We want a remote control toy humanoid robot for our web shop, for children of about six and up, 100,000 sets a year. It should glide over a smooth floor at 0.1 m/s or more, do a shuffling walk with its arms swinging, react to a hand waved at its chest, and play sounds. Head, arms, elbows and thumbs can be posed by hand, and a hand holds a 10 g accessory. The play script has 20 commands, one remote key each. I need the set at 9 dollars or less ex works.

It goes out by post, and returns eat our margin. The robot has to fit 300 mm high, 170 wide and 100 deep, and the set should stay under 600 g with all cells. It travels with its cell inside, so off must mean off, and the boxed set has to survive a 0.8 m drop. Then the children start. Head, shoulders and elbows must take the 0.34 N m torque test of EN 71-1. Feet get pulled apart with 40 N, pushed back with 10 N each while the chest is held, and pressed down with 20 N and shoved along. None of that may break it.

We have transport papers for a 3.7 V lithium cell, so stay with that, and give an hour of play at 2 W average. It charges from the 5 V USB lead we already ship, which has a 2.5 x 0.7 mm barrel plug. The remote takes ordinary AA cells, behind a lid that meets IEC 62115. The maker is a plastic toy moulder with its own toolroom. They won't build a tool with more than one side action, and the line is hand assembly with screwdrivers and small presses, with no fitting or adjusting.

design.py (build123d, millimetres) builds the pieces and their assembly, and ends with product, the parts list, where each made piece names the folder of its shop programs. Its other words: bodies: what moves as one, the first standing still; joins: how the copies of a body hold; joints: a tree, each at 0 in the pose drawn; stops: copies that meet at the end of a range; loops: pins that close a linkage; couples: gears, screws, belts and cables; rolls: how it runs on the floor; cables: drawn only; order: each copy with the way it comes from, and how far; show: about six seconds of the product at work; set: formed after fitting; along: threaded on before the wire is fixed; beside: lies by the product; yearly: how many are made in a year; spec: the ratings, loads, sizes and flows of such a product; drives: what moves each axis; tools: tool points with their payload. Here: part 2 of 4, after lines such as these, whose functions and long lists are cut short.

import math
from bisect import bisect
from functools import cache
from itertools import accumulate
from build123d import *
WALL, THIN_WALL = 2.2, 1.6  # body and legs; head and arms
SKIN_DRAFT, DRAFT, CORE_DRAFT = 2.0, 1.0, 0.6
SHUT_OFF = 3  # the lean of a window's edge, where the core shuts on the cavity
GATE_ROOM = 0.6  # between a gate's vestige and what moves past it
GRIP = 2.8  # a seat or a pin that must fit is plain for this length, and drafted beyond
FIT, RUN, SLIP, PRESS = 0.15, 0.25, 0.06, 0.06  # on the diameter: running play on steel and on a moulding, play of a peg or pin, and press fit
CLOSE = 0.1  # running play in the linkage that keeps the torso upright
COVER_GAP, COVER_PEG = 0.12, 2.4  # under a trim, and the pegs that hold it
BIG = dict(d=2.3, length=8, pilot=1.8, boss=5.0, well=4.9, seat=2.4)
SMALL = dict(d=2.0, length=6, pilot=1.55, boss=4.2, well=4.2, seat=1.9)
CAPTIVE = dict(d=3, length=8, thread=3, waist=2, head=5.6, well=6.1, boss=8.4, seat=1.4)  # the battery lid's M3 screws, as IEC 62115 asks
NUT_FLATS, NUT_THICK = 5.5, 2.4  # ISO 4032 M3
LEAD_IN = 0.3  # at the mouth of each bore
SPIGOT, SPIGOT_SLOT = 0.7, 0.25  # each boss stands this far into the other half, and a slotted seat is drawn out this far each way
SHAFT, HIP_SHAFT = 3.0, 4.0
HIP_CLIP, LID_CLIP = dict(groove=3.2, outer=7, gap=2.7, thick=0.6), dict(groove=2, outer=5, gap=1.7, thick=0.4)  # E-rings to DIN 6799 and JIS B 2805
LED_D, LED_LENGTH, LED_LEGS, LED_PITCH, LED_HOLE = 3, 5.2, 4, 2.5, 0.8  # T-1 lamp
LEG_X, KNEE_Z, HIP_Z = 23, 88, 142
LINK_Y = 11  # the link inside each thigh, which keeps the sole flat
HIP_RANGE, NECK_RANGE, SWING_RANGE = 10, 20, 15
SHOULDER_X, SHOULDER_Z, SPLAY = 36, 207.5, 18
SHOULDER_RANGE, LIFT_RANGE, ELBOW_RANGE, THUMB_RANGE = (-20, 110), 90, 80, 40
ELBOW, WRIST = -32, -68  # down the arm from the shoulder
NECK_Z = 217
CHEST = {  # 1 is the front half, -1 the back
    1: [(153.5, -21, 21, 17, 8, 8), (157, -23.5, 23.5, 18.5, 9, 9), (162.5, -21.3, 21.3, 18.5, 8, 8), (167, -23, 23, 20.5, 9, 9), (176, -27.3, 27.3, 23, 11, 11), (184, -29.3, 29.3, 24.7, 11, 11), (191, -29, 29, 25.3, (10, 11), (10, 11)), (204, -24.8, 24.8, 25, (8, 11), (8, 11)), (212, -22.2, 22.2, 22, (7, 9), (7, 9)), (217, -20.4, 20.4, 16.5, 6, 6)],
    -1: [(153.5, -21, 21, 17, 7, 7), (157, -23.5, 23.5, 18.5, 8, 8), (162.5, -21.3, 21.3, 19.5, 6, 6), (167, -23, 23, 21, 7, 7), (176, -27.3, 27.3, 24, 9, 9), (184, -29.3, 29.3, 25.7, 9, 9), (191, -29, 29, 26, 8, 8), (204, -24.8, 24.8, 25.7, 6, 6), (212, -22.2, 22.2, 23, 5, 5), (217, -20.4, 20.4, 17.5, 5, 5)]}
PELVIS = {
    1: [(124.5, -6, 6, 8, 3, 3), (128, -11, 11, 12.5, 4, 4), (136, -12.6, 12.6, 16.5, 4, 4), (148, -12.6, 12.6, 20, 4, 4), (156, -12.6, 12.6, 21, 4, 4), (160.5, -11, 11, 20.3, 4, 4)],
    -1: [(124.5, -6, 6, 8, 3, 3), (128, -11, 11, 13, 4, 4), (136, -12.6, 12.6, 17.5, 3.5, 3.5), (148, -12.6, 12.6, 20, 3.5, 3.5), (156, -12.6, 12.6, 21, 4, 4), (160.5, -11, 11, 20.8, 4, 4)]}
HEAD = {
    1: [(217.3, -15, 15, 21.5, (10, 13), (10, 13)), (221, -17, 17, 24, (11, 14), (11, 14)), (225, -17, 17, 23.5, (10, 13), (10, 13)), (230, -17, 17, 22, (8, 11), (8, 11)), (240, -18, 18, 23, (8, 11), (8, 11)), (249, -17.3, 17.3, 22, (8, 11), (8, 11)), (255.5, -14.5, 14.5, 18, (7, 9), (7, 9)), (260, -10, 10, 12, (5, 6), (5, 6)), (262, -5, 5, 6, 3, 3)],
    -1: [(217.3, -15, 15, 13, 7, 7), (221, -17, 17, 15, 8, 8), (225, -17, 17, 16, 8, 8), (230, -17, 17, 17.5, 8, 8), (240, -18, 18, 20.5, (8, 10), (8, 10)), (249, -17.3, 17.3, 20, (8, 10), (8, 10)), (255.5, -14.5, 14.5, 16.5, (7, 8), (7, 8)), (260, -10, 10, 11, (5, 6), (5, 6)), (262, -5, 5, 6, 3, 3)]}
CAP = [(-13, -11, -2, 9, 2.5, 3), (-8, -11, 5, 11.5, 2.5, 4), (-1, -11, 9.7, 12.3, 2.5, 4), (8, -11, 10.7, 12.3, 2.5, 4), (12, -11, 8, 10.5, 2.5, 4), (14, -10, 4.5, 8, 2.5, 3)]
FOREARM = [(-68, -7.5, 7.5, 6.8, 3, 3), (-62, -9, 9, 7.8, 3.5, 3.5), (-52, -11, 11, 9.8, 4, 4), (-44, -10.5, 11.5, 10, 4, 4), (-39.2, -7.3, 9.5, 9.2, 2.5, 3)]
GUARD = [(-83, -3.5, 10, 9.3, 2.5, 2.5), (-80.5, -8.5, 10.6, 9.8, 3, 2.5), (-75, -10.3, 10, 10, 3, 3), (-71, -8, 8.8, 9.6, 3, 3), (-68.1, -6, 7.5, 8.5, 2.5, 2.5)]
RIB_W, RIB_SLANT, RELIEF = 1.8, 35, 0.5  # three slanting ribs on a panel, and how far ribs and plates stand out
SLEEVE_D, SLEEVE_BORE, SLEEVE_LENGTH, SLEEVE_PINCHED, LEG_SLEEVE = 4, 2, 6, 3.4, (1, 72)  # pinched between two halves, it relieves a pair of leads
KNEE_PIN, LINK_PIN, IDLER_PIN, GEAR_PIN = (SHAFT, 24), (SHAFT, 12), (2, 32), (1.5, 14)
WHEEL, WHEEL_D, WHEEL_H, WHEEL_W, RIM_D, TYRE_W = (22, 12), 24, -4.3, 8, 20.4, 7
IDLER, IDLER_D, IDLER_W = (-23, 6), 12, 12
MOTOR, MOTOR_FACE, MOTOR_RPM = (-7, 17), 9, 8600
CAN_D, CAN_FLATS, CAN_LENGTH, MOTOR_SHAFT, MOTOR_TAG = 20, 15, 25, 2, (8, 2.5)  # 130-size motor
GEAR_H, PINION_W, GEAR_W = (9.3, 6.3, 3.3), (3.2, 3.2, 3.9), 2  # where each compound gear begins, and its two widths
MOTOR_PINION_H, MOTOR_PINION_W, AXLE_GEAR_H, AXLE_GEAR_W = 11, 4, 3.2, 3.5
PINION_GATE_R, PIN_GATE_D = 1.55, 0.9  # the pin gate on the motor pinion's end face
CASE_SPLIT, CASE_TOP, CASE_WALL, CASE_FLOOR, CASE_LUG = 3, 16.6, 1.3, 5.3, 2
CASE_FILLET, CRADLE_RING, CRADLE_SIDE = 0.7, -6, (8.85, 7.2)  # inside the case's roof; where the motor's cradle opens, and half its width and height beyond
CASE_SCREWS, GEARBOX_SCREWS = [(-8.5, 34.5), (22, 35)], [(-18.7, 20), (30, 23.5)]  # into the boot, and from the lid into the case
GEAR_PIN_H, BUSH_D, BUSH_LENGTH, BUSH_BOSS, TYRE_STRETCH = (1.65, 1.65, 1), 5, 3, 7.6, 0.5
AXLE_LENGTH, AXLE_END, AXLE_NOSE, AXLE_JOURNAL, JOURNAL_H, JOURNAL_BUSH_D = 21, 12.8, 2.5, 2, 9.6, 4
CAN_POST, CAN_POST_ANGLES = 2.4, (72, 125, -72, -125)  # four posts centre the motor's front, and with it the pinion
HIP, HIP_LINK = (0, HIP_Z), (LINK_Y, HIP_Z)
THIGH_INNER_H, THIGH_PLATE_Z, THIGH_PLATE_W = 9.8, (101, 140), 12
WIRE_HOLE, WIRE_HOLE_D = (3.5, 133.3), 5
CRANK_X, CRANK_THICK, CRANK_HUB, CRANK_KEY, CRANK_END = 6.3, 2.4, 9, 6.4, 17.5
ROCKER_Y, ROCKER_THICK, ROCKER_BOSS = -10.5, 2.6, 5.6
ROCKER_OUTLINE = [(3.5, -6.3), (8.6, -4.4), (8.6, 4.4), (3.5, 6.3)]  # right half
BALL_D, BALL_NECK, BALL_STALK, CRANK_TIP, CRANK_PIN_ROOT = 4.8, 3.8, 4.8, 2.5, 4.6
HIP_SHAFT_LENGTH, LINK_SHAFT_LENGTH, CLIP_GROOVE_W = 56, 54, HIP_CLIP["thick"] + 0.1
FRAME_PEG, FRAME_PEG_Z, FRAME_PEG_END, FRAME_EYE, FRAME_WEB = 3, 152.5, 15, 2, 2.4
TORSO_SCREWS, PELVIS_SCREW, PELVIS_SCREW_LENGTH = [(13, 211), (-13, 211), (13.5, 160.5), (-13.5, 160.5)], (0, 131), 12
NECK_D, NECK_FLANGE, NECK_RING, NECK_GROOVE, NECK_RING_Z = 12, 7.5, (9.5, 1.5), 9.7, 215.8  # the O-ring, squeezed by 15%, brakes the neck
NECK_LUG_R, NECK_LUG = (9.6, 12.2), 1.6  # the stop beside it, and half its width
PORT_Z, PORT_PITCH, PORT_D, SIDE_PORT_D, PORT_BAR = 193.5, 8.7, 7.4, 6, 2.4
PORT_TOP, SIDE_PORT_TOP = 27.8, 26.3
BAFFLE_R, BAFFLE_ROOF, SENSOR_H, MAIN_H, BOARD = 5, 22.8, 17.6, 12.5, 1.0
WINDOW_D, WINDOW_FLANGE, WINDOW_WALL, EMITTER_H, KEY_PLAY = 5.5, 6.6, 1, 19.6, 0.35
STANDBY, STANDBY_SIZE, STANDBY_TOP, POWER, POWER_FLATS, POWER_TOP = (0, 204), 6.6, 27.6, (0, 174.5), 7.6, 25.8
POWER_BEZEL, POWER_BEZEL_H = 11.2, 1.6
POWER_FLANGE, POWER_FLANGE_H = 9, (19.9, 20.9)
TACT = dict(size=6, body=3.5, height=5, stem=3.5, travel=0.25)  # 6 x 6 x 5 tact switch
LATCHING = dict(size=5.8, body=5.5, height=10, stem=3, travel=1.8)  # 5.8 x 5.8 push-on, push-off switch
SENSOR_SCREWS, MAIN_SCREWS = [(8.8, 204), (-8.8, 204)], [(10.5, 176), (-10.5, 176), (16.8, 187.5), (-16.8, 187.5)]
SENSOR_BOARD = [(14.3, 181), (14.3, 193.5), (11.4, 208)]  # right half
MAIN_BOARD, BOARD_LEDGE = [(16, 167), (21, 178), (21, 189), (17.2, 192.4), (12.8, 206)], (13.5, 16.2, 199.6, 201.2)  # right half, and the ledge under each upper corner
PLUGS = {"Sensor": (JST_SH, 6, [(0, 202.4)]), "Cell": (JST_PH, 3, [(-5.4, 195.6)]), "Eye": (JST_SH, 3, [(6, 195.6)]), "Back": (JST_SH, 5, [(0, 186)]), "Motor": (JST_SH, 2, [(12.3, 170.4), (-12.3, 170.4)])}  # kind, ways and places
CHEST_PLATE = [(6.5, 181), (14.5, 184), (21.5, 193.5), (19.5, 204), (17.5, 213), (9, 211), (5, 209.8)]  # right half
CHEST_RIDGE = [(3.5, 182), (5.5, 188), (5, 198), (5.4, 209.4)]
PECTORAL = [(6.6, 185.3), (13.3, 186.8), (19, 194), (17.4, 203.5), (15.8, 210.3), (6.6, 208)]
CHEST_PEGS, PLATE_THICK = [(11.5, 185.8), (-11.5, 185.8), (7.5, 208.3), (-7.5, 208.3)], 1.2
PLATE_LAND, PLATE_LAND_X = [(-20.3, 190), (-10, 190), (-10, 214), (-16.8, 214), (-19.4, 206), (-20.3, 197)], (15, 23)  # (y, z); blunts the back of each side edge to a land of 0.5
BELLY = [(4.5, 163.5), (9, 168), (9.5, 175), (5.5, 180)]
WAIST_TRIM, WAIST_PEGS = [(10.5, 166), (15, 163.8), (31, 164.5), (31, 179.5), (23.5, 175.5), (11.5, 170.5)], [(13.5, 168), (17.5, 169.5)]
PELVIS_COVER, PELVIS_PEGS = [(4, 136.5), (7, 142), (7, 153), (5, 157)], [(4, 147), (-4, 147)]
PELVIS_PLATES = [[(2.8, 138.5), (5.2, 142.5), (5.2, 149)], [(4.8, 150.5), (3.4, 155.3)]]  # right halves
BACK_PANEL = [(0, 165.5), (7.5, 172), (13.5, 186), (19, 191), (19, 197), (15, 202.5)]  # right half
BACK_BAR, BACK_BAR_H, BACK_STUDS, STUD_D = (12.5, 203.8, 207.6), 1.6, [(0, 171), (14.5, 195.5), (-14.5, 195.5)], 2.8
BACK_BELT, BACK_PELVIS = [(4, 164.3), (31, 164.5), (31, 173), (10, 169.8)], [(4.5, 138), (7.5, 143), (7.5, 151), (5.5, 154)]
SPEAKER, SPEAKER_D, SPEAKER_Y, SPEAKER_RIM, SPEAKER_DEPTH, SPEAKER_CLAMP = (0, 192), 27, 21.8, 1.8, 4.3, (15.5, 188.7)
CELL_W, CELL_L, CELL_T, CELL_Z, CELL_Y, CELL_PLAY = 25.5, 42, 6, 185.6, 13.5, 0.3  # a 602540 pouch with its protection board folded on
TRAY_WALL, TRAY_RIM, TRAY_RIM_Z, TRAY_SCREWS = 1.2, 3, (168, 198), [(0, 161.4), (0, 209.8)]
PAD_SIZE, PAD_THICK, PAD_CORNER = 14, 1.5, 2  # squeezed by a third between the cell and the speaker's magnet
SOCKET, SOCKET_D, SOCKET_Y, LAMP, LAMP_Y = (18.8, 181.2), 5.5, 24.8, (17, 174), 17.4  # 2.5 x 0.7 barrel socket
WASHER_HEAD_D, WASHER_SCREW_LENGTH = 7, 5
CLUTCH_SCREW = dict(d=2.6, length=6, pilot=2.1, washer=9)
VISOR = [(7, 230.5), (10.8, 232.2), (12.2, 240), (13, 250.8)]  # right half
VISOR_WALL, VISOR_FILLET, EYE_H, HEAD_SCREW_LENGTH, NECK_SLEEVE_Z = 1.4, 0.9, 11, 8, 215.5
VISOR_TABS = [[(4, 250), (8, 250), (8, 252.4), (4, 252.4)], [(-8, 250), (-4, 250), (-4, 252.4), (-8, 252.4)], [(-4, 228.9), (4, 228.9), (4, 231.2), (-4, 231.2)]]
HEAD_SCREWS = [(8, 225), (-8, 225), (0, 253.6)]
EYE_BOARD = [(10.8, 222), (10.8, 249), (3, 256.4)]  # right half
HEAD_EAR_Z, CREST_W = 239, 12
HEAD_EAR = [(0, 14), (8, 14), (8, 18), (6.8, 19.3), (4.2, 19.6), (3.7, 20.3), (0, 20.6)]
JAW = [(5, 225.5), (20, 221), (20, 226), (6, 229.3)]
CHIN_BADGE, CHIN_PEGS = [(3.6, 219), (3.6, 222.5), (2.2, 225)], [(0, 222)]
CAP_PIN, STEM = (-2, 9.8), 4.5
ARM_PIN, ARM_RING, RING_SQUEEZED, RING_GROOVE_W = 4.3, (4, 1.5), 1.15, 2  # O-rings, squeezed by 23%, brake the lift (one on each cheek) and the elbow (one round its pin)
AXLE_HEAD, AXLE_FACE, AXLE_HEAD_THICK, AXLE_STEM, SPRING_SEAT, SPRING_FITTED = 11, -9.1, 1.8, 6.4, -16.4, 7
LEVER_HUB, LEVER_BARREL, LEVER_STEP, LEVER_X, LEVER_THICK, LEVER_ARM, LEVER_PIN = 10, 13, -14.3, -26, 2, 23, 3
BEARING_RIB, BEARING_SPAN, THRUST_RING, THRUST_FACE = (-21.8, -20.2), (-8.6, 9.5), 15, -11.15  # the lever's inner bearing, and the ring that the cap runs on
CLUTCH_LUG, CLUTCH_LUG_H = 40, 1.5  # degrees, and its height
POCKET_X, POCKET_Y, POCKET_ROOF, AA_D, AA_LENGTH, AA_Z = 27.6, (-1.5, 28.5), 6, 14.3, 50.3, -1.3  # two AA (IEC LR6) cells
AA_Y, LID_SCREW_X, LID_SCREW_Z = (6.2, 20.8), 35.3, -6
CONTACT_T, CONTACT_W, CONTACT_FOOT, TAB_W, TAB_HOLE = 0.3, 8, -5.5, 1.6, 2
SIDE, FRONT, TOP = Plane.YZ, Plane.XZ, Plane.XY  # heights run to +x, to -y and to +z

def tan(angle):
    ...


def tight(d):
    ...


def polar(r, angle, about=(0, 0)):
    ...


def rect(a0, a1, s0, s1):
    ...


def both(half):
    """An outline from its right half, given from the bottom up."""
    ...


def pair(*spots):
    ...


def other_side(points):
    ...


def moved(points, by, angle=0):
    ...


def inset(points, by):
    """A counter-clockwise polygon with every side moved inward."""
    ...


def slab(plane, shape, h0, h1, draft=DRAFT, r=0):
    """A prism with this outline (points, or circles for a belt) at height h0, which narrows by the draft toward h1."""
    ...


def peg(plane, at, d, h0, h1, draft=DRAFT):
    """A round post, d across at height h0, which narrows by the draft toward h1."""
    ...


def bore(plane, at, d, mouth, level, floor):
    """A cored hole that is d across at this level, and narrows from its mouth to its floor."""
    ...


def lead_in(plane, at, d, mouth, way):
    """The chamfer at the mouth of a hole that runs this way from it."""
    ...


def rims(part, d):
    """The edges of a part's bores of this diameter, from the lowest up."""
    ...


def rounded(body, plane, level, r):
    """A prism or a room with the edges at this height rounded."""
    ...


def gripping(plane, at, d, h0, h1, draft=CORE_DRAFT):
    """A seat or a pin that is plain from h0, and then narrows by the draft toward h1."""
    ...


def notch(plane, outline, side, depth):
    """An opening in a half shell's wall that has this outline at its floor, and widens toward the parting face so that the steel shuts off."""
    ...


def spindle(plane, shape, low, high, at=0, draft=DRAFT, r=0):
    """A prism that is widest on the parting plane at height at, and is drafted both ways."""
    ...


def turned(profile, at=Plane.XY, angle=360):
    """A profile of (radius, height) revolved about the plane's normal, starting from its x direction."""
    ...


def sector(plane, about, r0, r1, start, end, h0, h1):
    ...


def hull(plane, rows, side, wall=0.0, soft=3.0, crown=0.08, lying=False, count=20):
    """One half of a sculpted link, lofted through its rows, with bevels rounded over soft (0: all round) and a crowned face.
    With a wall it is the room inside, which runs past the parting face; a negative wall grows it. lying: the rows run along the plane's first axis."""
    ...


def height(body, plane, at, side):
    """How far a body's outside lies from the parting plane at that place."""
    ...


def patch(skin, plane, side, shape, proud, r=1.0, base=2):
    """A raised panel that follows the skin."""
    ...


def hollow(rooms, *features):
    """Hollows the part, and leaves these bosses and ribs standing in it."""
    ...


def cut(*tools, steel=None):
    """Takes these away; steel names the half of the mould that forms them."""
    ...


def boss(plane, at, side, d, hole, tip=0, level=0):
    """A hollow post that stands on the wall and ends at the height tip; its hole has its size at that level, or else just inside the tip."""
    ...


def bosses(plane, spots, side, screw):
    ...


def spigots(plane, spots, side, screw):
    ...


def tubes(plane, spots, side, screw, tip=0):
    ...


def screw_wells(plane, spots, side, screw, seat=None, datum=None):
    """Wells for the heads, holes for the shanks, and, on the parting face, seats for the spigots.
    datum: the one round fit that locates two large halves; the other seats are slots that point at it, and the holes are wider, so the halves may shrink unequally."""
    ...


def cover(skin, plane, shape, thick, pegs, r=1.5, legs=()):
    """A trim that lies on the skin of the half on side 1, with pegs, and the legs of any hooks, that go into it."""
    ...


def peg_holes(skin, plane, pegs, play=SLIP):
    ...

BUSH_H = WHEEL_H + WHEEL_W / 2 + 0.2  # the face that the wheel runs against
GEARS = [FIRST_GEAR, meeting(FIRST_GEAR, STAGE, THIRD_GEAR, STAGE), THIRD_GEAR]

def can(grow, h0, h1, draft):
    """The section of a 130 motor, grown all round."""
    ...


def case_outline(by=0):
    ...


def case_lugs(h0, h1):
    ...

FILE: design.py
def gearbox_lugs(r, h0, h1, draft):
    inward = lambda at: polar(3, math.degrees(math.atan2(GEARS[0][1] - at[1], GEARS[0][0] - at[0])), at)
    return [slab(SIDE, [(*at, r), (*inward(at), r - 0.5)], h0, h1, draft) for at in GEARBOX_SCREWS]


def gearcase_block(wall=0):
    return slab(SIDE, case_outline(wall), CASE_SPLIT - bool(wall), CASE_TOP - wall, CORE_DRAFT)


def gearcase_body(wall=0):
    return rounded(gearcase_block(wall), SIDE, CASE_TOP - wall, CASE_FILLET + CASE_WALL - wall)


@cache
def make_left_gearcase():
    """Two spigots locate it on its lid, and two screws of its own close it. The gear pins' tips have room in it for the scatter of both mouldings. It carries the bush at the axle's outer end, so both of the axle's bearings are the gearbox's."""
    posts, split = [polar((CAN_D + CAN_POST + SLIP) / 2, angle, MOTOR) for angle in CAN_POST_ANGLES], SIDE.offset(CASE_SPLIT)
    mouths, tip = [h + width + GEAR_W + 0.15 for h, width in zip(GEAR_H, PINION_W)], MOTOR_FACE - GRIP + 1
    with BuildPart() as case:
        add([gearcase_body(), *case_lugs(CASE_SPLIT, CASE_SPLIT + CASE_LUG), *gearbox_lugs(2.3, CASE_SPLIT, CASE_SPLIT + SMALL["length"], CORE_DRAFT)])
        hollow([gearcase_body(CASE_WALL)], *[peg(SIDE, at, 3.5, mouth, CASE_TOP, -CORE_DRAFT) for at, mouth in zip(GEARS, mouths)], peg(SIDE, WHEEL, JOURNAL_BUSH_D + 2.4, JOURNAL_H, CASE_TOP, -CORE_DRAFT),
               *[peg(SIDE, (MOTOR[0], MOTOR[1] + k * 6.3), 3, MOTOR_FACE + 0.05, CASE_TOP, -DRAFT) for k in (1, -1)],
               *[peg(SIDE, at, CAN_POST, tip, tip - 1.5, 20) + peg(SIDE, at, CAN_POST, tip, CASE_TOP, -CORE_DRAFT) for at in posts])
        add(spigots(split, GEARBOX_SCREWS, 1, SMALL))
        cut(*[peg(SIDE, at, GEAR_PIN[0] + FIT, h + GEAR_PIN[1] + 0.1, CASE_SPLIT, -CORE_DRAFT) for at, h in zip(GEARS, GEAR_PIN_H)], peg(SIDE, WHEEL, tight(JOURNAL_BUSH_D), CASE_SPLIT, JOURNAL_H + BUSH_LENGTH, 0),
            peg(SIDE, WHEEL, AXLE_JOURNAL + 1.2, JOURNAL_H, CASE_TOP - CASE_WALL),
            *[bore(split, at, SMALL["pilot"], -1, GRIP, SMALL["length"] - 1) for at in GEARBOX_SCREWS], steel="core")
        cut(*[lead_in(SIDE, at, GEAR_PIN[0] + FIT, mouth, 1) for at, mouth in zip(GEARS, mouths)], lead_in(SIDE, WHEEL, JOURNAL_BUSH_D, JOURNAL_H, 1))
        cut(peg(SIDE, MOTOR, 2 * (PINION_GATE_R + GATE_ROOM) + PIN_GATE_D, CASE_TOP - 2, CASE_TOP + 1, 0))  # clears the motor's shaft and the vestige of the pinion's gate
        cut(*[peg(SIDE, at, BIG["d"] + 0.2, 0, CASE_TOP, 0) for at in CASE_SCREWS])
        cut(*[peg(SIDE, at, BIG["boss"] - 0.7, CASE_SPLIT + CASE_LUG - SPIGOT - 0.1, CASE_SPLIT + CASE_LUG + 1, 0) for at in CASE_SCREWS])  # seats for the boot's spigots
        cut(notch(split, rect(WHEEL[0] - 5.7, WHEEL[0] + 5.7, 3, 7.1), 1, AXLE_GEAR_H + AXLE_GEAR_W + 0.5 - CASE_SPLIT), steel="core")  # the axle's gear dips toward the sole
    return case.part


def cradle_end():
    """The cradle's far end holds the motor by its flats; it is open above and below, between edges that lean."""
    (wide, high), end = CRADLE_SIDE, MOTOR_FACE - CAN_LENGTH - CASE_WALL
    return slab(SIDE, moved(rect(-wide, wide, -CAN_D, CAN_D), MOTOR), -5, end, CORE_DRAFT) & slab(SIDE, moved(rect(-CAN_D, CAN_D, -high, high), MOTOR), -5, end, SHUT_OFF)


@cache
def make_left_gearcase_lid():
    """The flat side of the gearcase, with the motor's cradle and the axle's bush. The three pins are pressed in it, and so stand true when the case comes on."""
    outside, back = CASE_SPLIT - CASE_WALL, MOTOR_FACE - CAN_LENGTH
    with BuildPart() as lid:
        add([slab(SIDE, case_outline(), CASE_SPLIT, outside, 0), *case_lugs(CASE_SPLIT, outside), *gearbox_lugs(2.8, CASE_SPLIT, CASE_SPLIT - SMALL["seat"], 0)])
        add([can(1.5, outside, CRADLE_RING, CORE_DRAFT), cradle_end()])
        add([peg(SIDE, WHEEL, BUSH_BOSS, outside, BUSH_H + 0.2, 0), *[peg(SIDE, at, 3.8, *ends, CORE_DRAFT) for at, h, foot in zip(GEARS, GEAR_H, GEAR_PIN_H) for ends in ((CASE_SPLIT, h - 0.15), (outside, foot - 0.9))]])
        cut(can(0.25, CASE_SPLIT + 1, back, CORE_DRAFT), *[gripping(SIDE, at, tight(GEAR_PIN[0]), foot, 12, -CORE_DRAFT) for at, foot in zip(GEARS, GEAR_PIN_H)], steel="core")
        cut(peg(SIDE, MOTOR, 10.1, back + 1, back - 3, 0), peg(SIDE, WHEEL, tight(BUSH_D), -1, CASE_SPLIT + 1, 0), lead_in(SIDE, WHEEL, BUSH_D, CASE_SPLIT, -1),
            *[lead_in(SIDE, at, tight(GEAR_PIN[0]), h - 0.15, -1) for at, h in zip(GEARS, GEAR_H)], *[peg(SIDE, at, BIG["d"] + 0.2, 0, 4, 0) for at in CASE_SCREWS])
        screw_wells(SIDE.offset(CASE_SPLIT), GEARBOX_SCREWS, -1, SMALL, datum=GEARBOX_SCREWS[0])
    return lid.part


def spoked_wheel(d, width, hole, hub, ridge=0):
    """Rim, web and hub about z, drafted from the middle; the hole has a lead-in at each end."""
    r, w, lean = d / 2, width / 2, width / 2 * tan(DRAFT)
    half = [(hole / 2, GRIP / 2), (hole / 2 + (w - GRIP / 2) * tan(CORE_DRAFT), w - LEAD_IN), (hole / 2 + LEAD_IN, w), (hub / 2, w), (hub / 2 + lean, 0.9), (r - 1.5 - lean, 0.9), (r - 1.5, w), (r - lean, w), *([(r, 1.2), (r + ridge, 0.8)] if ridge else [])]
    with BuildPart() as wheel:
        with BuildSketch(Plane.XZ):
            Polygon(*[(x, -z) for x, z in half], *([] if ridge else [(r, 0)]), *half[::-1], align=None)
        revolve(axis=Axis.Z)
    return wheel.part


def make_wheel():
    return spoked_wheel(RIM_D, WHEEL_W, SHAFT - PRESS, 6.4, ridge=0.5)


def make_idler():
    return spoked_wheel(IDLER_D, IDLER_W, IDLER_PIN[0] + FIT, 4.8)


def make_tyre():
    r, w = (RIM_D - TYRE_STRETCH) / 2, TYRE_W / 2
    half = [(r + 0.5, 0.8), (r, 1.2), (r, w), (WHEEL_D / 2 - 0.6, w), (WHEEL_D / 2, w - 1)]
    with BuildPart() as tyre:
        with BuildSketch(Plane.XZ):
            Polygon(*[(x, -z) for x, z in half], *half[::-1], align=None)
        revolve(axis=Axis.Z)
    return tyre.part


def pin(d, length):
    """A pin with both ends chamfered, as in ISO 2338, from z = 0."""
    with BuildPart() as dowel:
        Cylinder(d / 2, length, align=(Align.CENTER, Align.CENTER, Align.MIN))
        chamfer(dowel.edges().filter_by(GeomType.CIRCLE), d / 10)
    return dowel.part


def make_idler_pin():
    return pin(*IDLER_PIN)


def make_bush(shaft, d):
    """The larger one lies trapped between the wheel and the axle's gear, whatever its fit."""
    with BuildPart() as bush:
        add(turned(rect((shaft + SLIP) / 2, d / 2, 0, BUSH_LENGTH)))
        chamfer(rims(bush, shaft + SLIP), 0.2)
    return bush.part


AXLE_SEAT = (AXLE_END - AXLE_GEAR_H - AXLE_GEAR_W, AXLE_END - AXLE_GEAR_H)  # where the gear sits, from the axle's outer end
AXLE_PROFILE = [(0, 0), (AXLE_JOURNAL / 2 - 0.2, 0), (AXLE_JOURNAL / 2, 0.2), (AXLE_JOURNAL / 2, AXLE_SEAT[0] - 0.2), (AXLE_NOSE / 2, AXLE_SEAT[0] + 0.25), (AXLE_NOSE / 2, AXLE_SEAT[1] - 0.1), (SHAFT / 2, AXLE_SEAT[1] + 0.35),
                (SHAFT / 2, AXLE_LENGTH - 0.3), (SHAFT / 2 - 0.3, AXLE_LENGTH), (0, AXLE_LENGTH)]


def make_wheel_axle():
    """Knurled under the wheel and on its nose, which is thin enough to pass the bush and takes the gear; the journal beyond runs in the case's bush."""
    with BuildPart() as axle:
        add(turned(AXLE_PROFILE))
    return axle.part


def make_lead_sleeve():
    with BuildPart() as sleeve:
        add(turned(rect(SLEEVE_BORE / 2, SLEEVE_D / 2, -SLEEVE_LENGTH / 2, SLEEVE_LENGTH / 2)))
    return sleeve.part


def make_motor():
    """130 motor: its front face at z = 0, its flats toward y, its two tags toward x."""
    with BuildPart() as motor:
        with BuildSketch():
            Circle(CAN_D / 2)
            Rectangle(CAN_D + 1, CAN_FLATS, mode=Mode.INTERSECT)
        extrude(amount=-CAN_LENGTH)
        add([peg(TOP, (0, 0), 6, 0, 1.6, 0), peg(TOP, (0, 0), 10, -CAN_LENGTH, -CAN_LENGTH - 2, 0)])
        with Locations(*[(MOTOR_TAG[0], k * MOTOR_TAG[1], -CAN_LENGTH - 0.9) for k in (1, -1)]):
            Box(0.4, 1.6, 1.8)
        cut(peg(TOP, (0, 0), MOTOR_SHAFT + 0.05, 2, 1 - CAN_LENGTH, 0))
    return motor.part


def make_motor_shaft():
    with BuildPart() as shaft:
        add(peg(TOP, (0, 0), MOTOR_SHAFT, 9.5, 1.1 - CAN_LENGTH, 0))
    return shaft.part


# ================================================================ the hip's linkage
LEVER_AT = (SHOULDER_X + LEVER_X * math.cos(math.radians(SPLAY)) + LEVER_ARM * math.sin(math.radians(SPLAY)),
            SHOULDER_Z + LEVER_X * math.sin(math.radians(SPLAY)) - LEVER_ARM * math.cos(math.radians(SPLAY)))  # x and z where the crank's pin works the arm lever


def make_hip_frame():
    """Carries both shafts and the rocker. The link shaft is pressed in it, so that the hips' stops and the links have no play there."""
    half, rocker_back = FRAME_WEB / 2, -ROCKER_Y - ROCKER_THICK / 2 - 0.1
    web = [(-FRAME_EYE + 0.3, PELVIS_SCREW[1] + 2), (FRAME_EYE - 0.3, PELVIS_SCREW[1] + 2), (FRAME_EYE - 0.3, HIP_Z - 6.3), (LINK_Y + 2, HIP_Z - 3), (LINK_Y + 0.5, FRAME_PEG_Z - 4), (LINK_Y + 0.5, FRAME_PEG_Z + 3),
           (-LINK_Y - 0.5, FRAME_PEG_Z + 3), (-LINK_Y - 0.5, FRAME_PEG_Z - 2.6), (0.5 - rocker_back, FRAME_PEG_Z - 2.6), (0.5 - rocker_back, HIP_Z - 5), (-FRAME_EYE + 0.3, HIP_Z - 6.3)]
    hubs = [(HIP, HIP_SHAFT + 4, CRANK_X - CRANK_THICK / 2 - 0.15, HIP_SHAFT + CLOSE), (HIP_LINK, 6.5, 7, tight(SHAFT))]
    with BuildPart() as frame:
        add(slab(SIDE, web, -half, half, 0))
        add([peg(SIDE, at, d, 0, k * end) for at, d, end, _ in hubs for k in (1, -1)])
        add([peg(FRONT, HIP, ROCKER_BOSS, 3, rocker_back + ROCKER_THICK + 0.25, 0), peg(FRONT, HIP, ROCKER_BOSS + 1.4, rocker_back - 1.2, rocker_back, 0),
             peg(FRONT, PELVIS_SCREW, 5.8, -FRAME_EYE, FRAME_EYE, 0), *[peg(FRONT, (0, FRAME_PEG_Z), FRAME_PEG, k * (LINK_Y - 2), k * FRAME_PEG_END, 0) for k in (1, -1)]])
        cut(*[gripping(SIDE, at, hole, -k * GRIP / 2, k * 8, -CORE_DRAFT) for at, _, _, hole in hubs for k in (1, -1)])
        cut(*frame_screw_holes(), *[lead_in(SIDE, at, hole, k * end, -k) for at, _, end, hole in hubs for k in (1, -1)])
    return frame.part


def frame_screw_holes(reach=14):
    return [peg(FRONT, HIP, BIG["pilot"] - 0.05, 4, reach, -CORE_DRAFT), peg(FRONT, PELVIS_SCREW, BIG["d"] + 0.2, -FRAME_EYE - 1, reach, -CORE_DRAFT)]


@cache
def make_left_hip_crank():
    """Keyed into the thigh. Its ball works the rocker, and the pin on its long arm the arm lever. A web backs the ball's stalk, which so bears a child's push on both boots."""
    face, key, top, disc = CRANK_X + CRANK_THICK / 2, CRANK_KEY / 2, (0, LEVER_AT[1]), CRANK_HUB / 2 + 0.7
    shoulder, neck, root, waist = LEG_X - THIGH_INNER_H - 0.05, LEVER_AT[0] - 3, CRANK_HUB / 2 - 0.2, -ROCKER_Y - 3
    with BuildPart() as crank:
        add([slab(SIDE, [(*HIP, disc), (*top, CRANK_TIP)], face - CRANK_THICK, face, 0), slab(SIDE, [(*HIP, disc - 0.1), (1.6 - waist, HIP_Z, 2.7)], face - CRANK_THICK, face, 0)])
        add([peg(SIDE, HIP, CRANK_HUB, shoulder, face, -CORE_DRAFT), slab(SIDE, moved(rect(-key, key, -key, key), HIP), CRANK_END, shoulder, -CORE_DRAFT, 0.7)])
        add(turned([(0, face), (CRANK_PIN_ROOT / 2, face), (LEVER_PIN / 2 + 0.05, neck), (LEVER_PIN / 2 - 0.02, neck + 6), (0, neck + 6)], Plane((0, *top), (0, 1, 0), (1, 0, 0))))
        add(turned([(0, root), (BALL_STALK / 2, root), (BALL_STALK / 2, waist), (BALL_NECK / 2, -ROCKER_Y), (0, -ROCKER_Y)], Plane((CRANK_X, 0, HIP_Z), (0, 0, 1), FRONT.z_dir)))
        with Locations((CRANK_X, ROCKER_Y, HIP_Z)):
            Sphere(BALL_D / 2, rotation=(90, 0, 0))
        cut(peg(SIDE, HIP, HIP_SHAFT + CLOSE, CRANK_END / 2, 0, -CORE_DRAFT), peg(SIDE, top, 2, face - CRANK_THICK - 0.5, face + 2.5), steel="core")
        cut(peg(SIDE, HIP, HIP_SHAFT + CLOSE, CRANK_END / 2, CRANK_END + 1, -CORE_DRAFT), lead_in(SIDE, HIP, HIP_SHAFT + CLOSE, face - CRANK_THICK, 1))
    return crank.part


def make_rocker():
    """Its two forks hold the cranks' balls, so one leg goes back as the other goes forward."""
    with BuildPart() as rocker:
        with BuildSketch() as outline:
            Polygon(*both(ROCKER_OUTLINE), align=None)
            fillet(outline.vertices(), 0.8)
            Circle((ROCKER_BOSS + CLOSE) / 2, mode=Mode.SUBTRACT)
            with Locations((CRANK_X + 2, 0), (-CRANK_X - 2, 0)):
                SlotCenterToCenter(4.1, BALL_D + CLOSE, mode=Mode.SUBTRACT)
        extrude(amount=ROCKER_THICK / 2, both=True)
        chamfer(rims(rocker, ROCKER_BOSS + CLOSE), LEAD_IN)
    return rocker.part


CLIP_GROOVES = [HIP_SHAFT_LENGTH / 2 + k * (LEG_X + 0.1 + HIP_CLIP["thick"] / 2) for k in (1, -1)]  # their middles along the shaft


def make_hip_shaft():
    """Hardened and tempered: it springs back when the boots are pulled apart with 40 N."""
    with BuildPart() as shaft:
        add(pin(HIP_SHAFT, HIP_SHAFT_LENGTH))
        cut(*[turned(rect(HIP_CLIP["groove"] / 2, HIP_SHAFT, z - CLIP_GROOVE_W / 2, z + CLIP_GROOVE_W / 2)) for z in CLIP_GROOVES])
    return shaft.part


def e_clip(groove, outer, gap, thick):
    """Open toward +x."""
    with BuildPart() as clip:
        with BuildSketch():
            Circle(outer / 2)
            Circle(groove / 2, mode=Mode.SUBTRACT)
            Polygon((0, -gap / 2), (groove / 2, -gap / 2), (outer / 2, -0.6 * groove), (outer / 2, 0.6 * groove), (groove / 2, gap / 2), (0, gap / 2), align=None, mode=Mode.SUBTRACT)
        extrude(amount=thick)
    return clip.part


# ================================================================ torso and head, in place; side 1 is the front
ARM = {k: Pos(k * SHOULDER_X, 0, SHOULDER_Z) * Rot(0, -k * SPLAY, 0) for k in (1, -1)}  # the frames of the left and the right arm
PORTS = [(-PORT_PITCH, PORT_Z), (0, PORT_Z), (PORT_PITCH, PORT_Z)]


@cache
def chest(side, wall=0):
    return hull(FRONT, CHEST[side], side, wall, soft=4, crown=0.16 if side > 0 else 0.04, count=26)


@cache
def pelvis(side, wall=0):
    return hull(FRONT, PELVIS[side], side, wall, soft=2, count=14)


@cache
def head(side, wall=0):
    return hull(FRONT, HEAD[side], side, wall, soft=0, crown=0, count=24)


def torso_body(side, wall=0):
    return [chest(side, wall), pelvis(side, wall)]


def square(at, size):
    return moved(rect(-size / 2, size / 2, -size / 2, size / 2), at)


def hexagon(at, flats):
    return [polar(flats / math.sqrt(3), 30 + 60 * k, at) for k in range(6)]


def baffle_outline(grow=0):
    return [(*PORTS[0], BAFFLE_R + grow), (*PORTS[2], BAFFLE_R + grow)]


def ports(grow, h0, h1):
    """Three round ports, linked by a bar."""
    bar = rect(-PORT_PITCH, PORT_PITCH, PORT_Z - PORT_BAR / 2 - grow, PORT_Z + PORT_BAR / 2 + grow)
    return [peg(FRONT, at, d + 2 * grow, h0, h1, CORE_DRAFT) for at, d in zip(PORTS, (SIDE_PORT_D, PORT_D, SIDE_PORT_D))] + [slab(FRONT, bar, h0, h1, CORE_DRAFT)]


def at_shoulders(outline, h0, h1, draft):
    """A prism at each shoulder; its outline lies in the left arm's frame."""
    return [ARM[k] * slab(FRONT, outline if k > 0 else other_side(outline), h0, h1, draft) for k in (1, -1)]


def round_shoulders(d, x0, x1):
    return [ARM[k] * peg(SIDE, (0, 0), d, k * x0, k * x1, 0) for k in (1, -1)]


def thrust_rings(side):
    """The flat rings on the chest that the caps run on."""
    r, inside = THRUST_RING / 2, THRUST_FACE - WALL
    return [pad & disc for pad, disc in zip(at_shoulders(rect(inside, THRUST_FACE, -r - 1, r + 1), 0, side * (r + 1), CORE_DRAFT), round_shoulders(THRUST_RING, inside - 1, 0))]


def inner_ribs(side):
    """A rib across each lever's barrel is its second bearing; it is tied to the side wall and to the screw's boss. A web ties each lower boss to the floor."""
    (inner, outer), (low, high), wall = BEARING_RIB, BEARING_SPAN, LEVER_STEP + WALL / 2
    bearings = at_shoulders([(inner, low), (wall, low), (wall, low + 1.3), (outer, low + 1.3), (outer, high), (inner, high)], -2 * side, 30 * side, -CORE_DRAFT)
    return bearings + [slab(FRONT, moved(rect(-1.2, 1.2, -6, -2.1), at), -2 * side, 30 * side, -CORE_DRAFT) for at in TORSO_SCREWS[2:]]


def torso_bearings():
    """Neck, shoulders and hips run in notches of both halves; the ends of the slot beside the neck are its stops."""
    reach = moved([(NECK_LUG_R[1], NECK_LUG)], (0, 0), NECK_RANGE)[0][1]
    slot = spindle(FRONT, rect(NECK_LUG_R[0] - 1.6, NECK_LUG_R[1] + 0.6, NECK_Z - 2.7, NECK_Z + 1), -reach, reach, 0, SHUT_OFF)
    neck = peg(TOP, (0, 0), NECK_D + RUN, NECK_Z - 3, NECK_Z + 1, 0) & spindle(FRONT, rect(-NECK_D, NECK_D, NECK_Z - 5, NECK_Z + 0.6), -NECK_D, NECK_D, 0, SHUT_OFF)
    shoulders = round_shoulders(LEVER_HUB + FIT, LEVER_STEP - 1, AXLE_FACE) + round_shoulders(LEVER_BARREL + RUN + 0.1, BEARING_RIB[0] - 0.5, BEARING_RIB[1] + 0.5)
    return [neck, slot, peg(SIDE, HIP, CRANK_HUB + 0.3, -15, 15, 0), *shoulders]


@cache
def make_torso_front():
    with BuildPart() as front:
        add([*torso_body(1), patch(chest, FRONT, 1, both(BELLY), 0.7), patch(chest, FRONT, 1, hexagon(POWER, POWER_BEZEL), POWER_BEZEL_H), *thrust_rings(1)])
        hollow(torso_body(1, WALL), *bosses(FRONT, TORSO_SCREWS, 1, BIG), boss(FRONT, PELVIS_SCREW, 1, BIG["boss"], BIG["pilot"], FRAME_EYE),
               boss(FRONT, (0, FRAME_PEG_Z), 1, FRAME_PEG + 2.8, FRAME_PEG + 0.15, LINK_Y + 0.6), *[boss(FRONT, at, 1, SMALL["boss"], SMALL["pilot"], MAIN_H) for at in MAIN_SCREWS],
               *[peg(FRONT, at, SMALL["boss"], SENSOR_H, 30, -CORE_DRAFT) for at in SENSOR_SCREWS], *inner_ribs(1),
               *[slab(FRONT, ledge, MAIN_H, 30, -CORE_DRAFT) for ledge in (rect(*BOARD_LEDGE), other_side(rect(*BOARD_LEDGE)))])
        add(spigots(FRONT, TORSO_SCREWS, 1, BIG))
        cut(*torso_bearings(), steel="core")
        cut(slab(FRONT, hexagon(POWER, POWER_FLATS + 0.5), 18, 30, CORE_DRAFT), slab(FRONT, hexagon(POWER, POWER_FLANGE + 2 * GATE_ROOM), 17, POWER_FLANGE_H[1] + 0.1, CORE_DRAFT),
            *[bore(FRONT, at, SMALL["pilot"], SENSOR_H - 1, SENSOR_H + GRIP, 27) for at in SENSOR_SCREWS], steel="core")
        cut(slab(FRONT, baffle_outline(0.15), 19, 30, 0), slab(FRONT, square(STANDBY, STANDBY_SIZE + 2.4), 19, 30, 0, 0.8))
        cut(slab(FRONT, moved(rect(-2, 2, 0, STANDBY_SIZE / 2 + 1 + GATE_ROOM), STANDBY), 19, 30, 0, 0.4))  # clears the vestige of the gate on the button's flange
        cut(*peg_holes(chest, FRONT, CHEST_PEGS, FIT), *peg_holes(chest, FRONT, pair(*WAIST_PEGS)), *peg_holes(pelvis, FRONT, PELVIS_PEGS))
    return front.part

@cache
def make_torso_back():
    """Holds the speaker behind its grille, the cell between two ribs and under its tray, and the charging socket with its lamp"""
    clamps, cell_face, end = pair(SPEAKER_CLAMP), CELL_T / 2 - CELL_Y, CELL_L / 2 + CELL_PLAY
    ribs = [moved(rect(-3.5, 3.5, end, end + 1.2), (0, CELL_Z), angle) for angle in (0, 180)]
    seat = peg(FRONT, SPEAKER, SPEAKER_D + 2.6, SPEAKER_RIM - SPEAKER_Y - 0.2, -30, -DRAFT) - peg(FRONT, SPEAKER, SPEAKER_D + 0.2, -15, -SPEAKER_Y, 0) - peg(FRONT, SPEAKER, SPEAKER_D - 2, -15, -31, 0)
    grille = [SPEAKER] + [polar(r, 360 * k / n, SPEAKER) for r, n in ((4, 6), (8, 12)) for k in range(n)]
    with BuildPart() as back:
        add([*torso_body(-1), *thrust_rings(-1)])
        add([patch(chest, FRONT, -1, both(BACK_PANEL), 1.0), patch(chest, FRONT, -1, rect(-BACK_BAR[0], *BACK_BAR), BACK_BAR_H, 1.7), patch(pelvis, FRONT, -1, both(BACK_PELVIS), 0.7)])
        add([patch(chest, FRONT, -1, band, 0.7, base=0) for band in (BACK_BELT, other_side(BACK_BELT))])
        add([peg(FRONT, at, STUD_D, -height(chest(-1), FRONT, at, -1), -height(chest(-1), FRONT, at, -1) - 1.4 - RELIEF, 8) for at in BACK_STUDS] + [peg(FRONT, SOCKET, SOCKET_D + 2.4, -SOCKET_Y, -15, -DRAFT)])
        hollow(torso_body(-1, WALL), *tubes(FRONT, TORSO_SCREWS, -1, BIG), *tubes(FRONT, [PELVIS_SCREW], -1, BIG, FRAME_EYE), boss(FRONT, (0, FRAME_PEG_Z), -1, FRAME_PEG + 2.8, FRAME_PEG + 0.15, LINK_Y + 0.6), seat,
               *inner_ribs(-1), *[slab(FRONT, rib, cell_face - 0.3, -30, -CORE_DRAFT) for rib in ribs], *[peg(FRONT, at, SMALL["boss"], cell_face, -30, -CORE_DRAFT) for at in TRAY_SCREWS],
               *[peg(FRONT, at, 4.2, SPEAKER_RIM - SPEAKER_Y, -30, -CORE_DRAFT) for at in clamps],
               slab(FRONT, [(*SOCKET, SOCKET_D / 2 + 1.3), (*LAMP, 2.7)], -LAMP_Y, -30, -CORE_DRAFT))
        cut(*torso_bearings(), steel="core")
        cut(notch(FRONT, rect(-15, 15, HIP_Z - 1.65, HIP_Z + 1.65), -1, LINK_Y + 1.7), notch(FRONT, rect(-15, 15, WIRE_HOLE[1] - 2.3, WIRE_HOLE[1] + 2.3), -1, 6) - peg(FRONT, PELVIS_SCREW, 12, 2, -7, 0), steel="core")
        screw_wells(FRONT, TORSO_SCREWS, -1, BIG, datum=TORSO_SCREWS[0])
        screw_wells(FRONT, [PELVIS_SCREW], -1, BIG, seat=FRAME_EYE + 1.8)
        cut(*[peg(FRONT, at, 1.7, -21, -28, CORE_DRAFT) for at in grille], *[bore(FRONT, at, BIG["pilot"], -18, -SPEAKER_Y, SPEAKER_RIM - SPEAKER_Y - WASHER_SCREW_LENGTH - 0.5) for at in clamps],
            *[bore(FRONT, at, SMALL["pilot"], cell_face + 1, cell_face - GRIP, cell_face - SMALL["length"]) for at in TRAY_SCREWS], gripping(FRONT, SOCKET, SOCKET_D + SLIP, -SOCKET_Y - 0.1, -15, -CORE_DRAFT), steel="core")
        cut(gripping(FRONT, LAMP, LED_D + SLIP, 0.1 - LAMP_Y, -30, -DRAFT), peg(FRONT, SOCKET, SOCKET_D + 1.7, -SOCKET_Y, -30, -DRAFT), steel="cavity")
    return back.part


def make_cell_tray():
    """Covers the whole pouch: it holds it in the back, and stands between it and the cranks and levers"""
    face, side, end = CELL_T / 2 - CELL_Y, CELL_W / 2 + CELL_PLAY, CELL_L / 2 + CELL_PLAY
    rim, (low, high) = side + TRAY_WALL, TRAY_RIM_Z
    outline = [(2.8, TRAY_SCREWS[0][1] - 2.6), (4.5, CELL_Z - end), (side - 0.5, CELL_Z - end), (rim, low - 1), (rim, high + 1), (side - 0.8, CELL_Z + end), (4.5, CELL_Z + end), (2.8, TRAY_SCREWS[1][1] + 2.6)]
    with BuildPart() as tray:
        add(slab(FRONT, both(outline), face, face + TRAY_WALL, 0, 0.8))
        add([slab(FRONT, rect(*sorted((k * side, k * rim)), low, high), face, face - TRAY_RIM) for k in (1, -1)])
        cut(*[peg(FRONT, at, SMALL["d"] + 0.2, face - 1, face + 2, 0) for at in TRAY_SCREWS])
    return tray.part


@cache
def make_chest_plate():
    with BuildPart() as plate:
        add(patch(chest, FRONT, 1, both(CHEST_RIDGE), COVER_GAP + PLATE_THICK + 0.6, 0.6))
        add([patch(chest, FRONT, 1, shape, COVER_GAP + PLATE_THICK + RELIEF) for shape in (PECTORAL, other_side(PECTORAL))])
        cover(chest, FRONT, both(CHEST_PLATE), PLATE_THICK, CHEST_PEGS)
        cut(*ports(0.2, 20, 30), slab(FRONT, square(STANDBY, STANDBY_SIZE + 0.4), 20, 30, 0, 0.8))
        cut(*[slab(SIDE, PLATE_LAND, k * PLATE_LAND_X[0], k * PLATE_LAND_X[1], 0) for k in (1, -1)])
    return plate.part


@cache
def make_left_waist_trim():
    with BuildPart() as trim:
        cover(chest, FRONT, WAIST_TRIM, PLATE_THICK, WAIST_PEGS, r=1)
    return trim.part


@cache
def make_pelvis_cover():
    with BuildPart() as plate:
        add([patch(pelvis, FRONT, 1, both(shape), COVER_GAP + PLATE_THICK + RELIEF) for shape in PELVIS_PLATES])
        cover(pelvis, FRONT, both(PELVIS_COVER), PLATE_THICK, PELVIS_PEGS)
    return plate.part


def make_sensor_window():
    """Dark to the eye, clear to infrared. It covers the receiver alone, and is cemented in the baffle's middle port from behind."""
    foot = BAFFLE_ROOF - WINDOW_WALL
    with BuildPart() as window:
        add([slab(FRONT, square(PORTS[1], WINDOW_FLANGE), foot, BAFFLE_ROOF, 0, 0.6), peg(FRONT, PORTS[1], WINDOW_D, BAFFLE_ROOF, PORT_TOP - 0.2, CORE_DRAFT)])
        cut(peg(FRONT, PORTS[1], WINDOW_D - 2 * WINDOW_WALL, foot - 1, PORT_TOP - 0.2 - WINDOW_WALL), steel="core")
    return window.part


def make_sensor_baffle():
    """Opaque from the sensor board to the outside: each emitter shines out of a tube of its own, so none of its light reaches the receiver but by an echo. Its face is the three ports and their bar."""
    tops = (SIDE_PORT_TOP, PORT_TOP, SIDE_PORT_TOP, SIDE_PORT_TOP - 0.2)
    with BuildPart() as baffle:
        add(slab(FRONT, baffle_outline(), SENSOR_H, 28, CORE_DRAFT) & chest(1, 0.05))
        add([port & slab(FRONT, square(PORTS[1], 40), SENSOR_H, top, 0) for port, top in zip(ports(0, BAFFLE_ROOF, 30), tops)])
        cut(slab(FRONT, square(PORTS[1], WINDOW_FLANGE + 2 * GATE_ROOM), SENSOR_H - 1, BAFFLE_ROOF, CORE_DRAFT, 0.6), peg(FRONT, PORTS[1], WINDOW_D + SLIP, BAFFLE_ROOF, 30, CORE_DRAFT),
            *[peg(FRONT, at, d, SENSOR_H - 1, top, CORE_DRAFT) for at in PORTS[::2] for d, top in ((6.6, BAFFLE_ROOF - 1), (LED_D + 0.6, 30))], steel="core")
    return baffle.part


def make_standby_button():
    """It lies loose on its switch's plunger; its flange follows the chest plate with some play."""
    foot = SENSOR_H + TACT["body"] + 0.5
    with BuildPart() as knob:
        add([slab(FRONT, square(STANDBY, STANDBY_SIZE + 2), foot, STANDBY_TOP, CORE_DRAFT, 0.6) & chest(1, KEY_PLAY - COVER_GAP), slab(FRONT, square(STANDBY, STANDBY_SIZE), foot + 1, STANDBY_TOP, CORE_DRAFT, 0.6)])
        cut(*stem_socket(STANDBY, SENSOR_H, TACT, RUN, STANDBY_TOP), steel="core")
    return knob.part


def make_power_button():
    """It is pressed on the latching switch's stem; its flange lies in a recess behind the bezel."""
    with BuildPart() as knob:
        add([slab(FRONT, hexagon(POWER, POWER_FLANGE), *POWER_FLANGE_H, 0, 0.6), slab(FRONT, hexagon(POWER, POWER_FLATS), POWER_FLANGE_H[1], POWER_TOP, CORE_DRAFT, 0.6)])
        cut(*stem_socket(POWER, MAIN_H, LATCHING, -PRESS, POWER_TOP), steel="core")
    return knob.part


def stem_socket(at, board, kind, play, top):
    return [peg(FRONT, at, kind["stem"] + play, board, board + kind["height"], 0), peg(FRONT, at, kind["stem"] - 0.9, board, top - 1.5, CORE_DRAFT)]


def switch_body(size, body, height, stem, travel):
    with BuildPart() as switch:
        Box(size, size, body, align=(Align.CENTER, Align.CENTER, Align.MIN))
        cut(peg(TOP, (0, 0), stem + 0.1, body - 1.5, height, 0), peg(TOP, (0, 0), stem + 1.1, body - 1.5 - travel, body - 0.9, 0))
    return switch.part


def switch_plunger(size, body, height, stem, travel):
    with BuildPart() as plunger:
        add([peg(TOP, (0, 0), stem, body - 1.5, height, 0), peg(TOP, (0, 0), stem + 1, body - 1.5, body - 0.9, 0)])
    return plunger.part


def plug_nose(kind, ways, grip=0):
    """The part of a plug that goes into its socket, with the rib that keys it."""
    w, d = ((ways - 1) * kind["pitch"] + kind["ends"] + grip) / 2 - 0.5, (kind["deep"] + grip) / 2 - 0.5
    return slab(TOP, [(-w, -d), (w, -d), (w, d), (0.5, d), (0.5, kind["deep"] / 2), (-0.5, kind["deep"] / 2), (-0.5, d), (-w, d)], 1.3, kind["high"], 0)


def header(name):
    kind, ways, _ = PLUGS[name]
    with BuildPart() as socket:
        Box((ways - 1) * kind["pitch"] + kind["ends"], kind["deep"], kind["high"], align=(Align.CENTER, Align.CENTER, Align.MIN))
        cut(plug_nose(kind, ways))
    return socket.part


def plug(name):
    kind, ways, _ = PLUGS[name]
    with BuildPart() as housing:
        add(plug_nose(kind, ways, PRESS))
        with Locations((0, 0, kind["high"])):
            Box((ways - 1) * kind["pitch"] + kind["ends"], kind["deep"], kind["mated"] - kind["high"], align=(Align.CENTER, Align.CENTER, Align.MIN))
    return housing.part


def bare_board(outline, holes, thick=BOARD):
    """A circuit board without its parts; holes are (x, y, d)."""
    with BuildPart() as board:
        add(slab(TOP, outline, 0, thick, 0, 1))
        cut(*[peg(TOP, (x, y), d, -1, 3, 0) for x, y, d in holes])
    return board.part


BOARD_HOLE = SMALL["d"] + 0.2
REMOTE_BOARD_OUTLINE = both([(43, -31), (47, -20), (43, 37)])
CONTACT_TABS = [(k * (POCKET_X - CONTACT_T / 2), y) for k in (1, -1) for y in AA_Y]


def make_main_board():
    return bare_board(both(MAIN_BOARD), [(*at, BOARD_HOLE) for at in MAIN_SCREWS])


def make_sensor_board():
    return bare_board(both(SENSOR_BOARD), [(*at, BOARD_HOLE) for at in SENSOR_SCREWS] + [(x + k * LED_PITCH / 2, z, LED_HOLE) for x, z in PORTS[::2] for k in (1, -1)])


def make_eye_board():
    return bare_board(both(EYE_BOARD), [(*at, BOARD_HOLE) for at in HEAD_SCREWS])


def make_speaker():
    """27 mm, 16 ohm; it sounds toward -z."""
    with BuildPart() as speaker:
        add(turned([(0, 0.8), (SPEAKER_D / 2 - 1.5, 0.3), (SPEAKER_D / 2 - 1.5, 0), (SPEAKER_D / 2, 0), (SPEAKER_D / 2, SPEAKER_RIM), (10.5, SPEAKER_RIM), (7.5, 2.6), (7.5, SPEAKER_DEPTH), (0, SPEAKER_DEPTH)]))
    return speaker.part


def make_cell():
    with BuildPart() as cell:
        Box(CELL_W, CELL_T, CELL_L)
        fillet(cell.edges().filter_by(Axis.Z), 1.5)
    return cell.part


def make_foam_pad():
    with BuildPart() as pad:
        with BuildSketch():
            RectangleRounded(PAD_SIZE, PAD_SIZE, PAD_CORNER)
        extrude(amount=PAD_THICK)
    return pad.part


def make_charge_socket():
    """For a 2.5 x 0.7 barrel plug; its flange bears at z = 0."""
    with BuildPart() as socket:
        add([peg(TOP, (0, 0), SOCKET_D, 0, -8, 0), peg(TOP, (0, 0), SOCKET_D + 1.4, 0, 0.8, 0)])
        with Locations((1.5, 0, -9), (-1.5, 0, -9)):
            Box(0.3, 1.4, 2)
        cut(peg(TOP, (0, 0), 2.7, 1, -6.5, 0) - peg(TOP, (0, 0), 0.7, -1, -7, 0))
    return socket.part


def make_led():
    with BuildPart() as lamp:
        add([peg(TOP, (0, 0), LED_D + 0.8, 0, 1, 0), peg(TOP, (0, 0), LED_D, 1, LED_LENGTH - LED_D / 2, 0)])
        with Locations((0, 0, LED_LENGTH - LED_D / 2)):
            Sphere(LED_D / 2, arc_size1=0, align=None)
        with Locations(*[(k * LED_PITCH / 2, 0, -LED_LEGS / 2) for k in (1, -1)]):
            Box(0.5, 0.5, LED_LEGS)
    return lamp.part


def tapping_screw(d, length, washer=0):
    """Pan head with a cross recess; it bears at z = 0, on its own washer if it has one."""
    r, rim, top = 0.95 * d, 0.5 * bool(washer), 0.83 * d
    collar = [(washer / 2, 0), (washer / 2, rim), (r, rim)] if washer else [(r, 0)]
    with BuildPart() as screw:
        add(turned([(0, -length), (0.1 * d, -length), (d / 2, 0.8 * d - length), (d / 2, 0), *collar, (r, 0.48 * d), (0.64 * d, top), (0, top)]))
        cut(*[slab(TOP, rect(-a, a, -b, b), top + 0.1, top - 0.45 * d, 0) for a, b in ((0.5 * d, 0.1 * d), (0.1 * d, 0.5 * d))])
    return screw.part


def make_captive_screw():
    """Pan head with a cross recess; it bears at z = 0, and only its end is threaded."""
    r, waist, rim, tip = CAPTIVE["d"] / 2, CAPTIVE["waist"] / 2, CAPTIVE["head"] / 2, -CAPTIVE["length"]
    with BuildPart() as screw:
        add(turned([(0, tip), (r - 0.3, tip), (r, tip + 0.3), (r, tip + CAPTIVE["thread"]), (waist, tip + CAPTIVE["thread"]), (waist, 0), (rim, 0), (rim, 1.4), (rim - 0.9, 2.4), (0, 2.4)]))
        cut(*[slab(TOP, rect(-a, a, -b, b), 2.5, 1, 0) for a, b in ((r, 0.3), (0.3, r))])
    return screw.part


def make_nut():
    with BuildPart() as nut:
        add(slab(TOP, hexagon((0, 0), NUT_FLATS), 0, NUT_THICK, 0))
        cut(peg(TOP, (0, 0), CAPTIVE["d"], -1, NUT_THICK + 1, 0))
    return nut.part


def head_outside(side):
    """The half helmet with its crest, its ear discs and its halves of the neck and the stop lug."""
    flange_top, r, groove, w = NECK_Z - WALL - 0.5, NECK_D / 2, NECK_GROOVE / 2, RING_GROOVE_W / 2
    neck = [(0, flange_top - 2.1), (r, flange_top - 1.9), (NECK_FLANGE, flange_top - 1.7), (NECK_FLANGE, flange_top - 0.1), (r, flange_top), (r, NECK_RING_Z - w), (groove, NECK_RING_Z - w), (groove, NECK_RING_Z + w), (r, NECK_RING_Z + w),
            (r, NECK_Z + 1.5), (0, NECK_Z + 1.5)]
    lug = slab(FRONT, rect(*NECK_LUG_R, NECK_Z - 2, NECK_Z + 1.2), 0, side * NECK_LUG, 0)
    ears = [turned(HEAD_EAR, Plane((0, 0, HEAD_EAR_Z), (0, 0, k * side), (k, 0, 0)), 180) for k in (1, -1)]
    return [head(side), patch(head, FRONT, side, rect(-CREST_W / 2, CREST_W / 2, 253 if side > 0 else 232, 270), 0.8, base=0), turned(neck, Plane((0, 0, 0), (-side, 0, 0), (0, 0, 1)), 180), lug, *ears]


def head_bores():
    """The way through the neck, which pinches the leads' sleeve, and the hollows behind the ears."""
    return [peg(TOP, (0, 0), SLEEVE_PINCHED, NECK_Z - 6, NECK_Z + 4, 0), turned([(0, -17.9), (5.4, -17.7), (5.4, 17.7), (0, 17.9)], Plane((0, 0, HEAD_EAR_Z), (0, 0, 1), (1, 0, 0)))]


@cache
def make_head_front():
    with BuildPart() as front:
        add(head_outside(1))
        add([patch(head, FRONT, 1, shape, 0.6, 0.6, base=0) for shape in (JAW, other_side(JAW))])
        hollow([head(1, THIN_WALL)], *[boss(FRONT, at, 1, SMALL["boss"], SMALL["pilot"], EYE_H) for at in HEAD_SCREWS])
        cut(*head_bores(), slab(FRONT, inset(both(VISOR), -0.15), EYE_H + 0.5, 26, CORE_DRAFT, 1.6), steel="core")
        cut(*peg_holes(head, FRONT, CHIN_PEGS))
    return front.part


@cache
def make_head_back():
    """Its screw tubes reach forward and clamp the eye board"""
    with BuildPart() as back:
        add(head_outside(-1))
        hollow([head(-1, THIN_WALL)], *[peg(FRONT, at, SMALL["well"] + 2, EYE_H - BOARD, -30, -CORE_DRAFT) for at in HEAD_SCREWS])
        add([peg(FRONT, at, SMALL["well"] + 2, EYE_H - BOARD, -2, -CORE_DRAFT) for at in HEAD_SCREWS])
        cut(*head_bores(), steel="core")
        screw_wells(FRONT, HEAD_SCREWS, -1, SMALL, seat=BOARD + 1.6 - EYE_H)
    return back.part


@cache
def make_visor():
    """A cup that comes from inside and stands on the eye board; its tabs lie behind the helmet's wall."""
    room = (head(1, VISOR_WALL + 0.5) & slab(FRONT, inset(both(VISOR), VISOR_WALL), EYE_H - 1, 26, CORE_DRAFT, 1.3)).solid()
    with BuildPart() as visor:
        add(head(1, 0.2) & slab(FRONT, both(VISOR), EYE_H, 26, CORE_DRAFT, 1.5))
        add([head(1, THIN_WALL + 0.12) & slab(FRONT, tab, EYE_H, 26, CORE_DRAFT) for tab in VISOR_TABS])
        cut(room.fillet(VISOR_FILLET, room.faces().sort_by(SortBy.AREA).sort_by(Axis.Y)[0].edges()), steel="core")
    return visor.part


@cache
def make_chin_badge():
    with BuildPart() as badge:
        cover(head, FRONT, both(CHIN_BADGE), 1.0, CHIN_PEGS, r=0.8)
    return badge.part


# ================================================================ arms; the left one is drawn, in the arm's frame
ELBOW_AT = (0, ELBOW)
CHEEK = STEM + RING_SQUEEZED  # the faces of the cap's bosses
LUG_ANGLE = sum(SHOULDER_RANGE) / 2  # the clutch's lug lies on a diagonal of the axle's square head


@cache
def cap(side, wall=0):
    return hull(FRONT, CAP, side, wall, soft=2, count=14)


@cache
def forearm(side, wall=0):
    return hull(SIDE, FOREARM, side, wall, soft=2, count=12)


@cache
def guard(side, wall=0):
    return hull(FRONT, GUARD, side, wall, soft=1.5, crown=0.04, count=12)


def make_arm_lever():
    """z is the shoulder's axis and the fork lies along x; the barrel holds the clutch spring"""
    inner, free = LEVER_X - LEVER_THICK / 2, (SHOULDER_RANGE[1] - SHOULDER_RANGE[0] + CLUTCH_LUG) / 2
    with BuildPart() as lever:
        add(slab(TOP, [(0, 0, LEVER_BARREL / 2 + 0.5), (LEVER_ARM + 1.8, 0, 3.6)], inner, inner + LEVER_THICK, 0))
        add([peg(TOP, (0, 0), LEVER_BARREL, LEVER_STEP, inner + LEVER_THICK, -CORE_DRAFT), peg(TOP, (0, 0), LEVER_HUB, LEVER_STEP, AXLE_FACE, CORE_DRAFT)])
        cut(peg(TOP, (0, 0), CLUTCH_SCREW["washer"] + 0.4, SPRING_SEAT, inner - 1, -CORE_DRAFT), peg(TOP, (0, 0), AXLE_STEM + FIT, AXLE_FACE + 1, SPRING_SEAT - 1, -CORE_DRAFT), steel="core")
        cut(slab(TOP, [(LEVER_ARM - 0.8, 0, LEVER_PIN / 2 + 0.2), (LEVER_ARM + 2, 0, LEVER_PIN / 2 + 0.2)], inner - 1, inner + 3, 0),
            sector(TOP, (0, 0), 1, LEVER_HUB, -free, free, AXLE_FACE - CLUTCH_LUG_H - 0.2, AXLE_FACE + 1))
    return lever.part
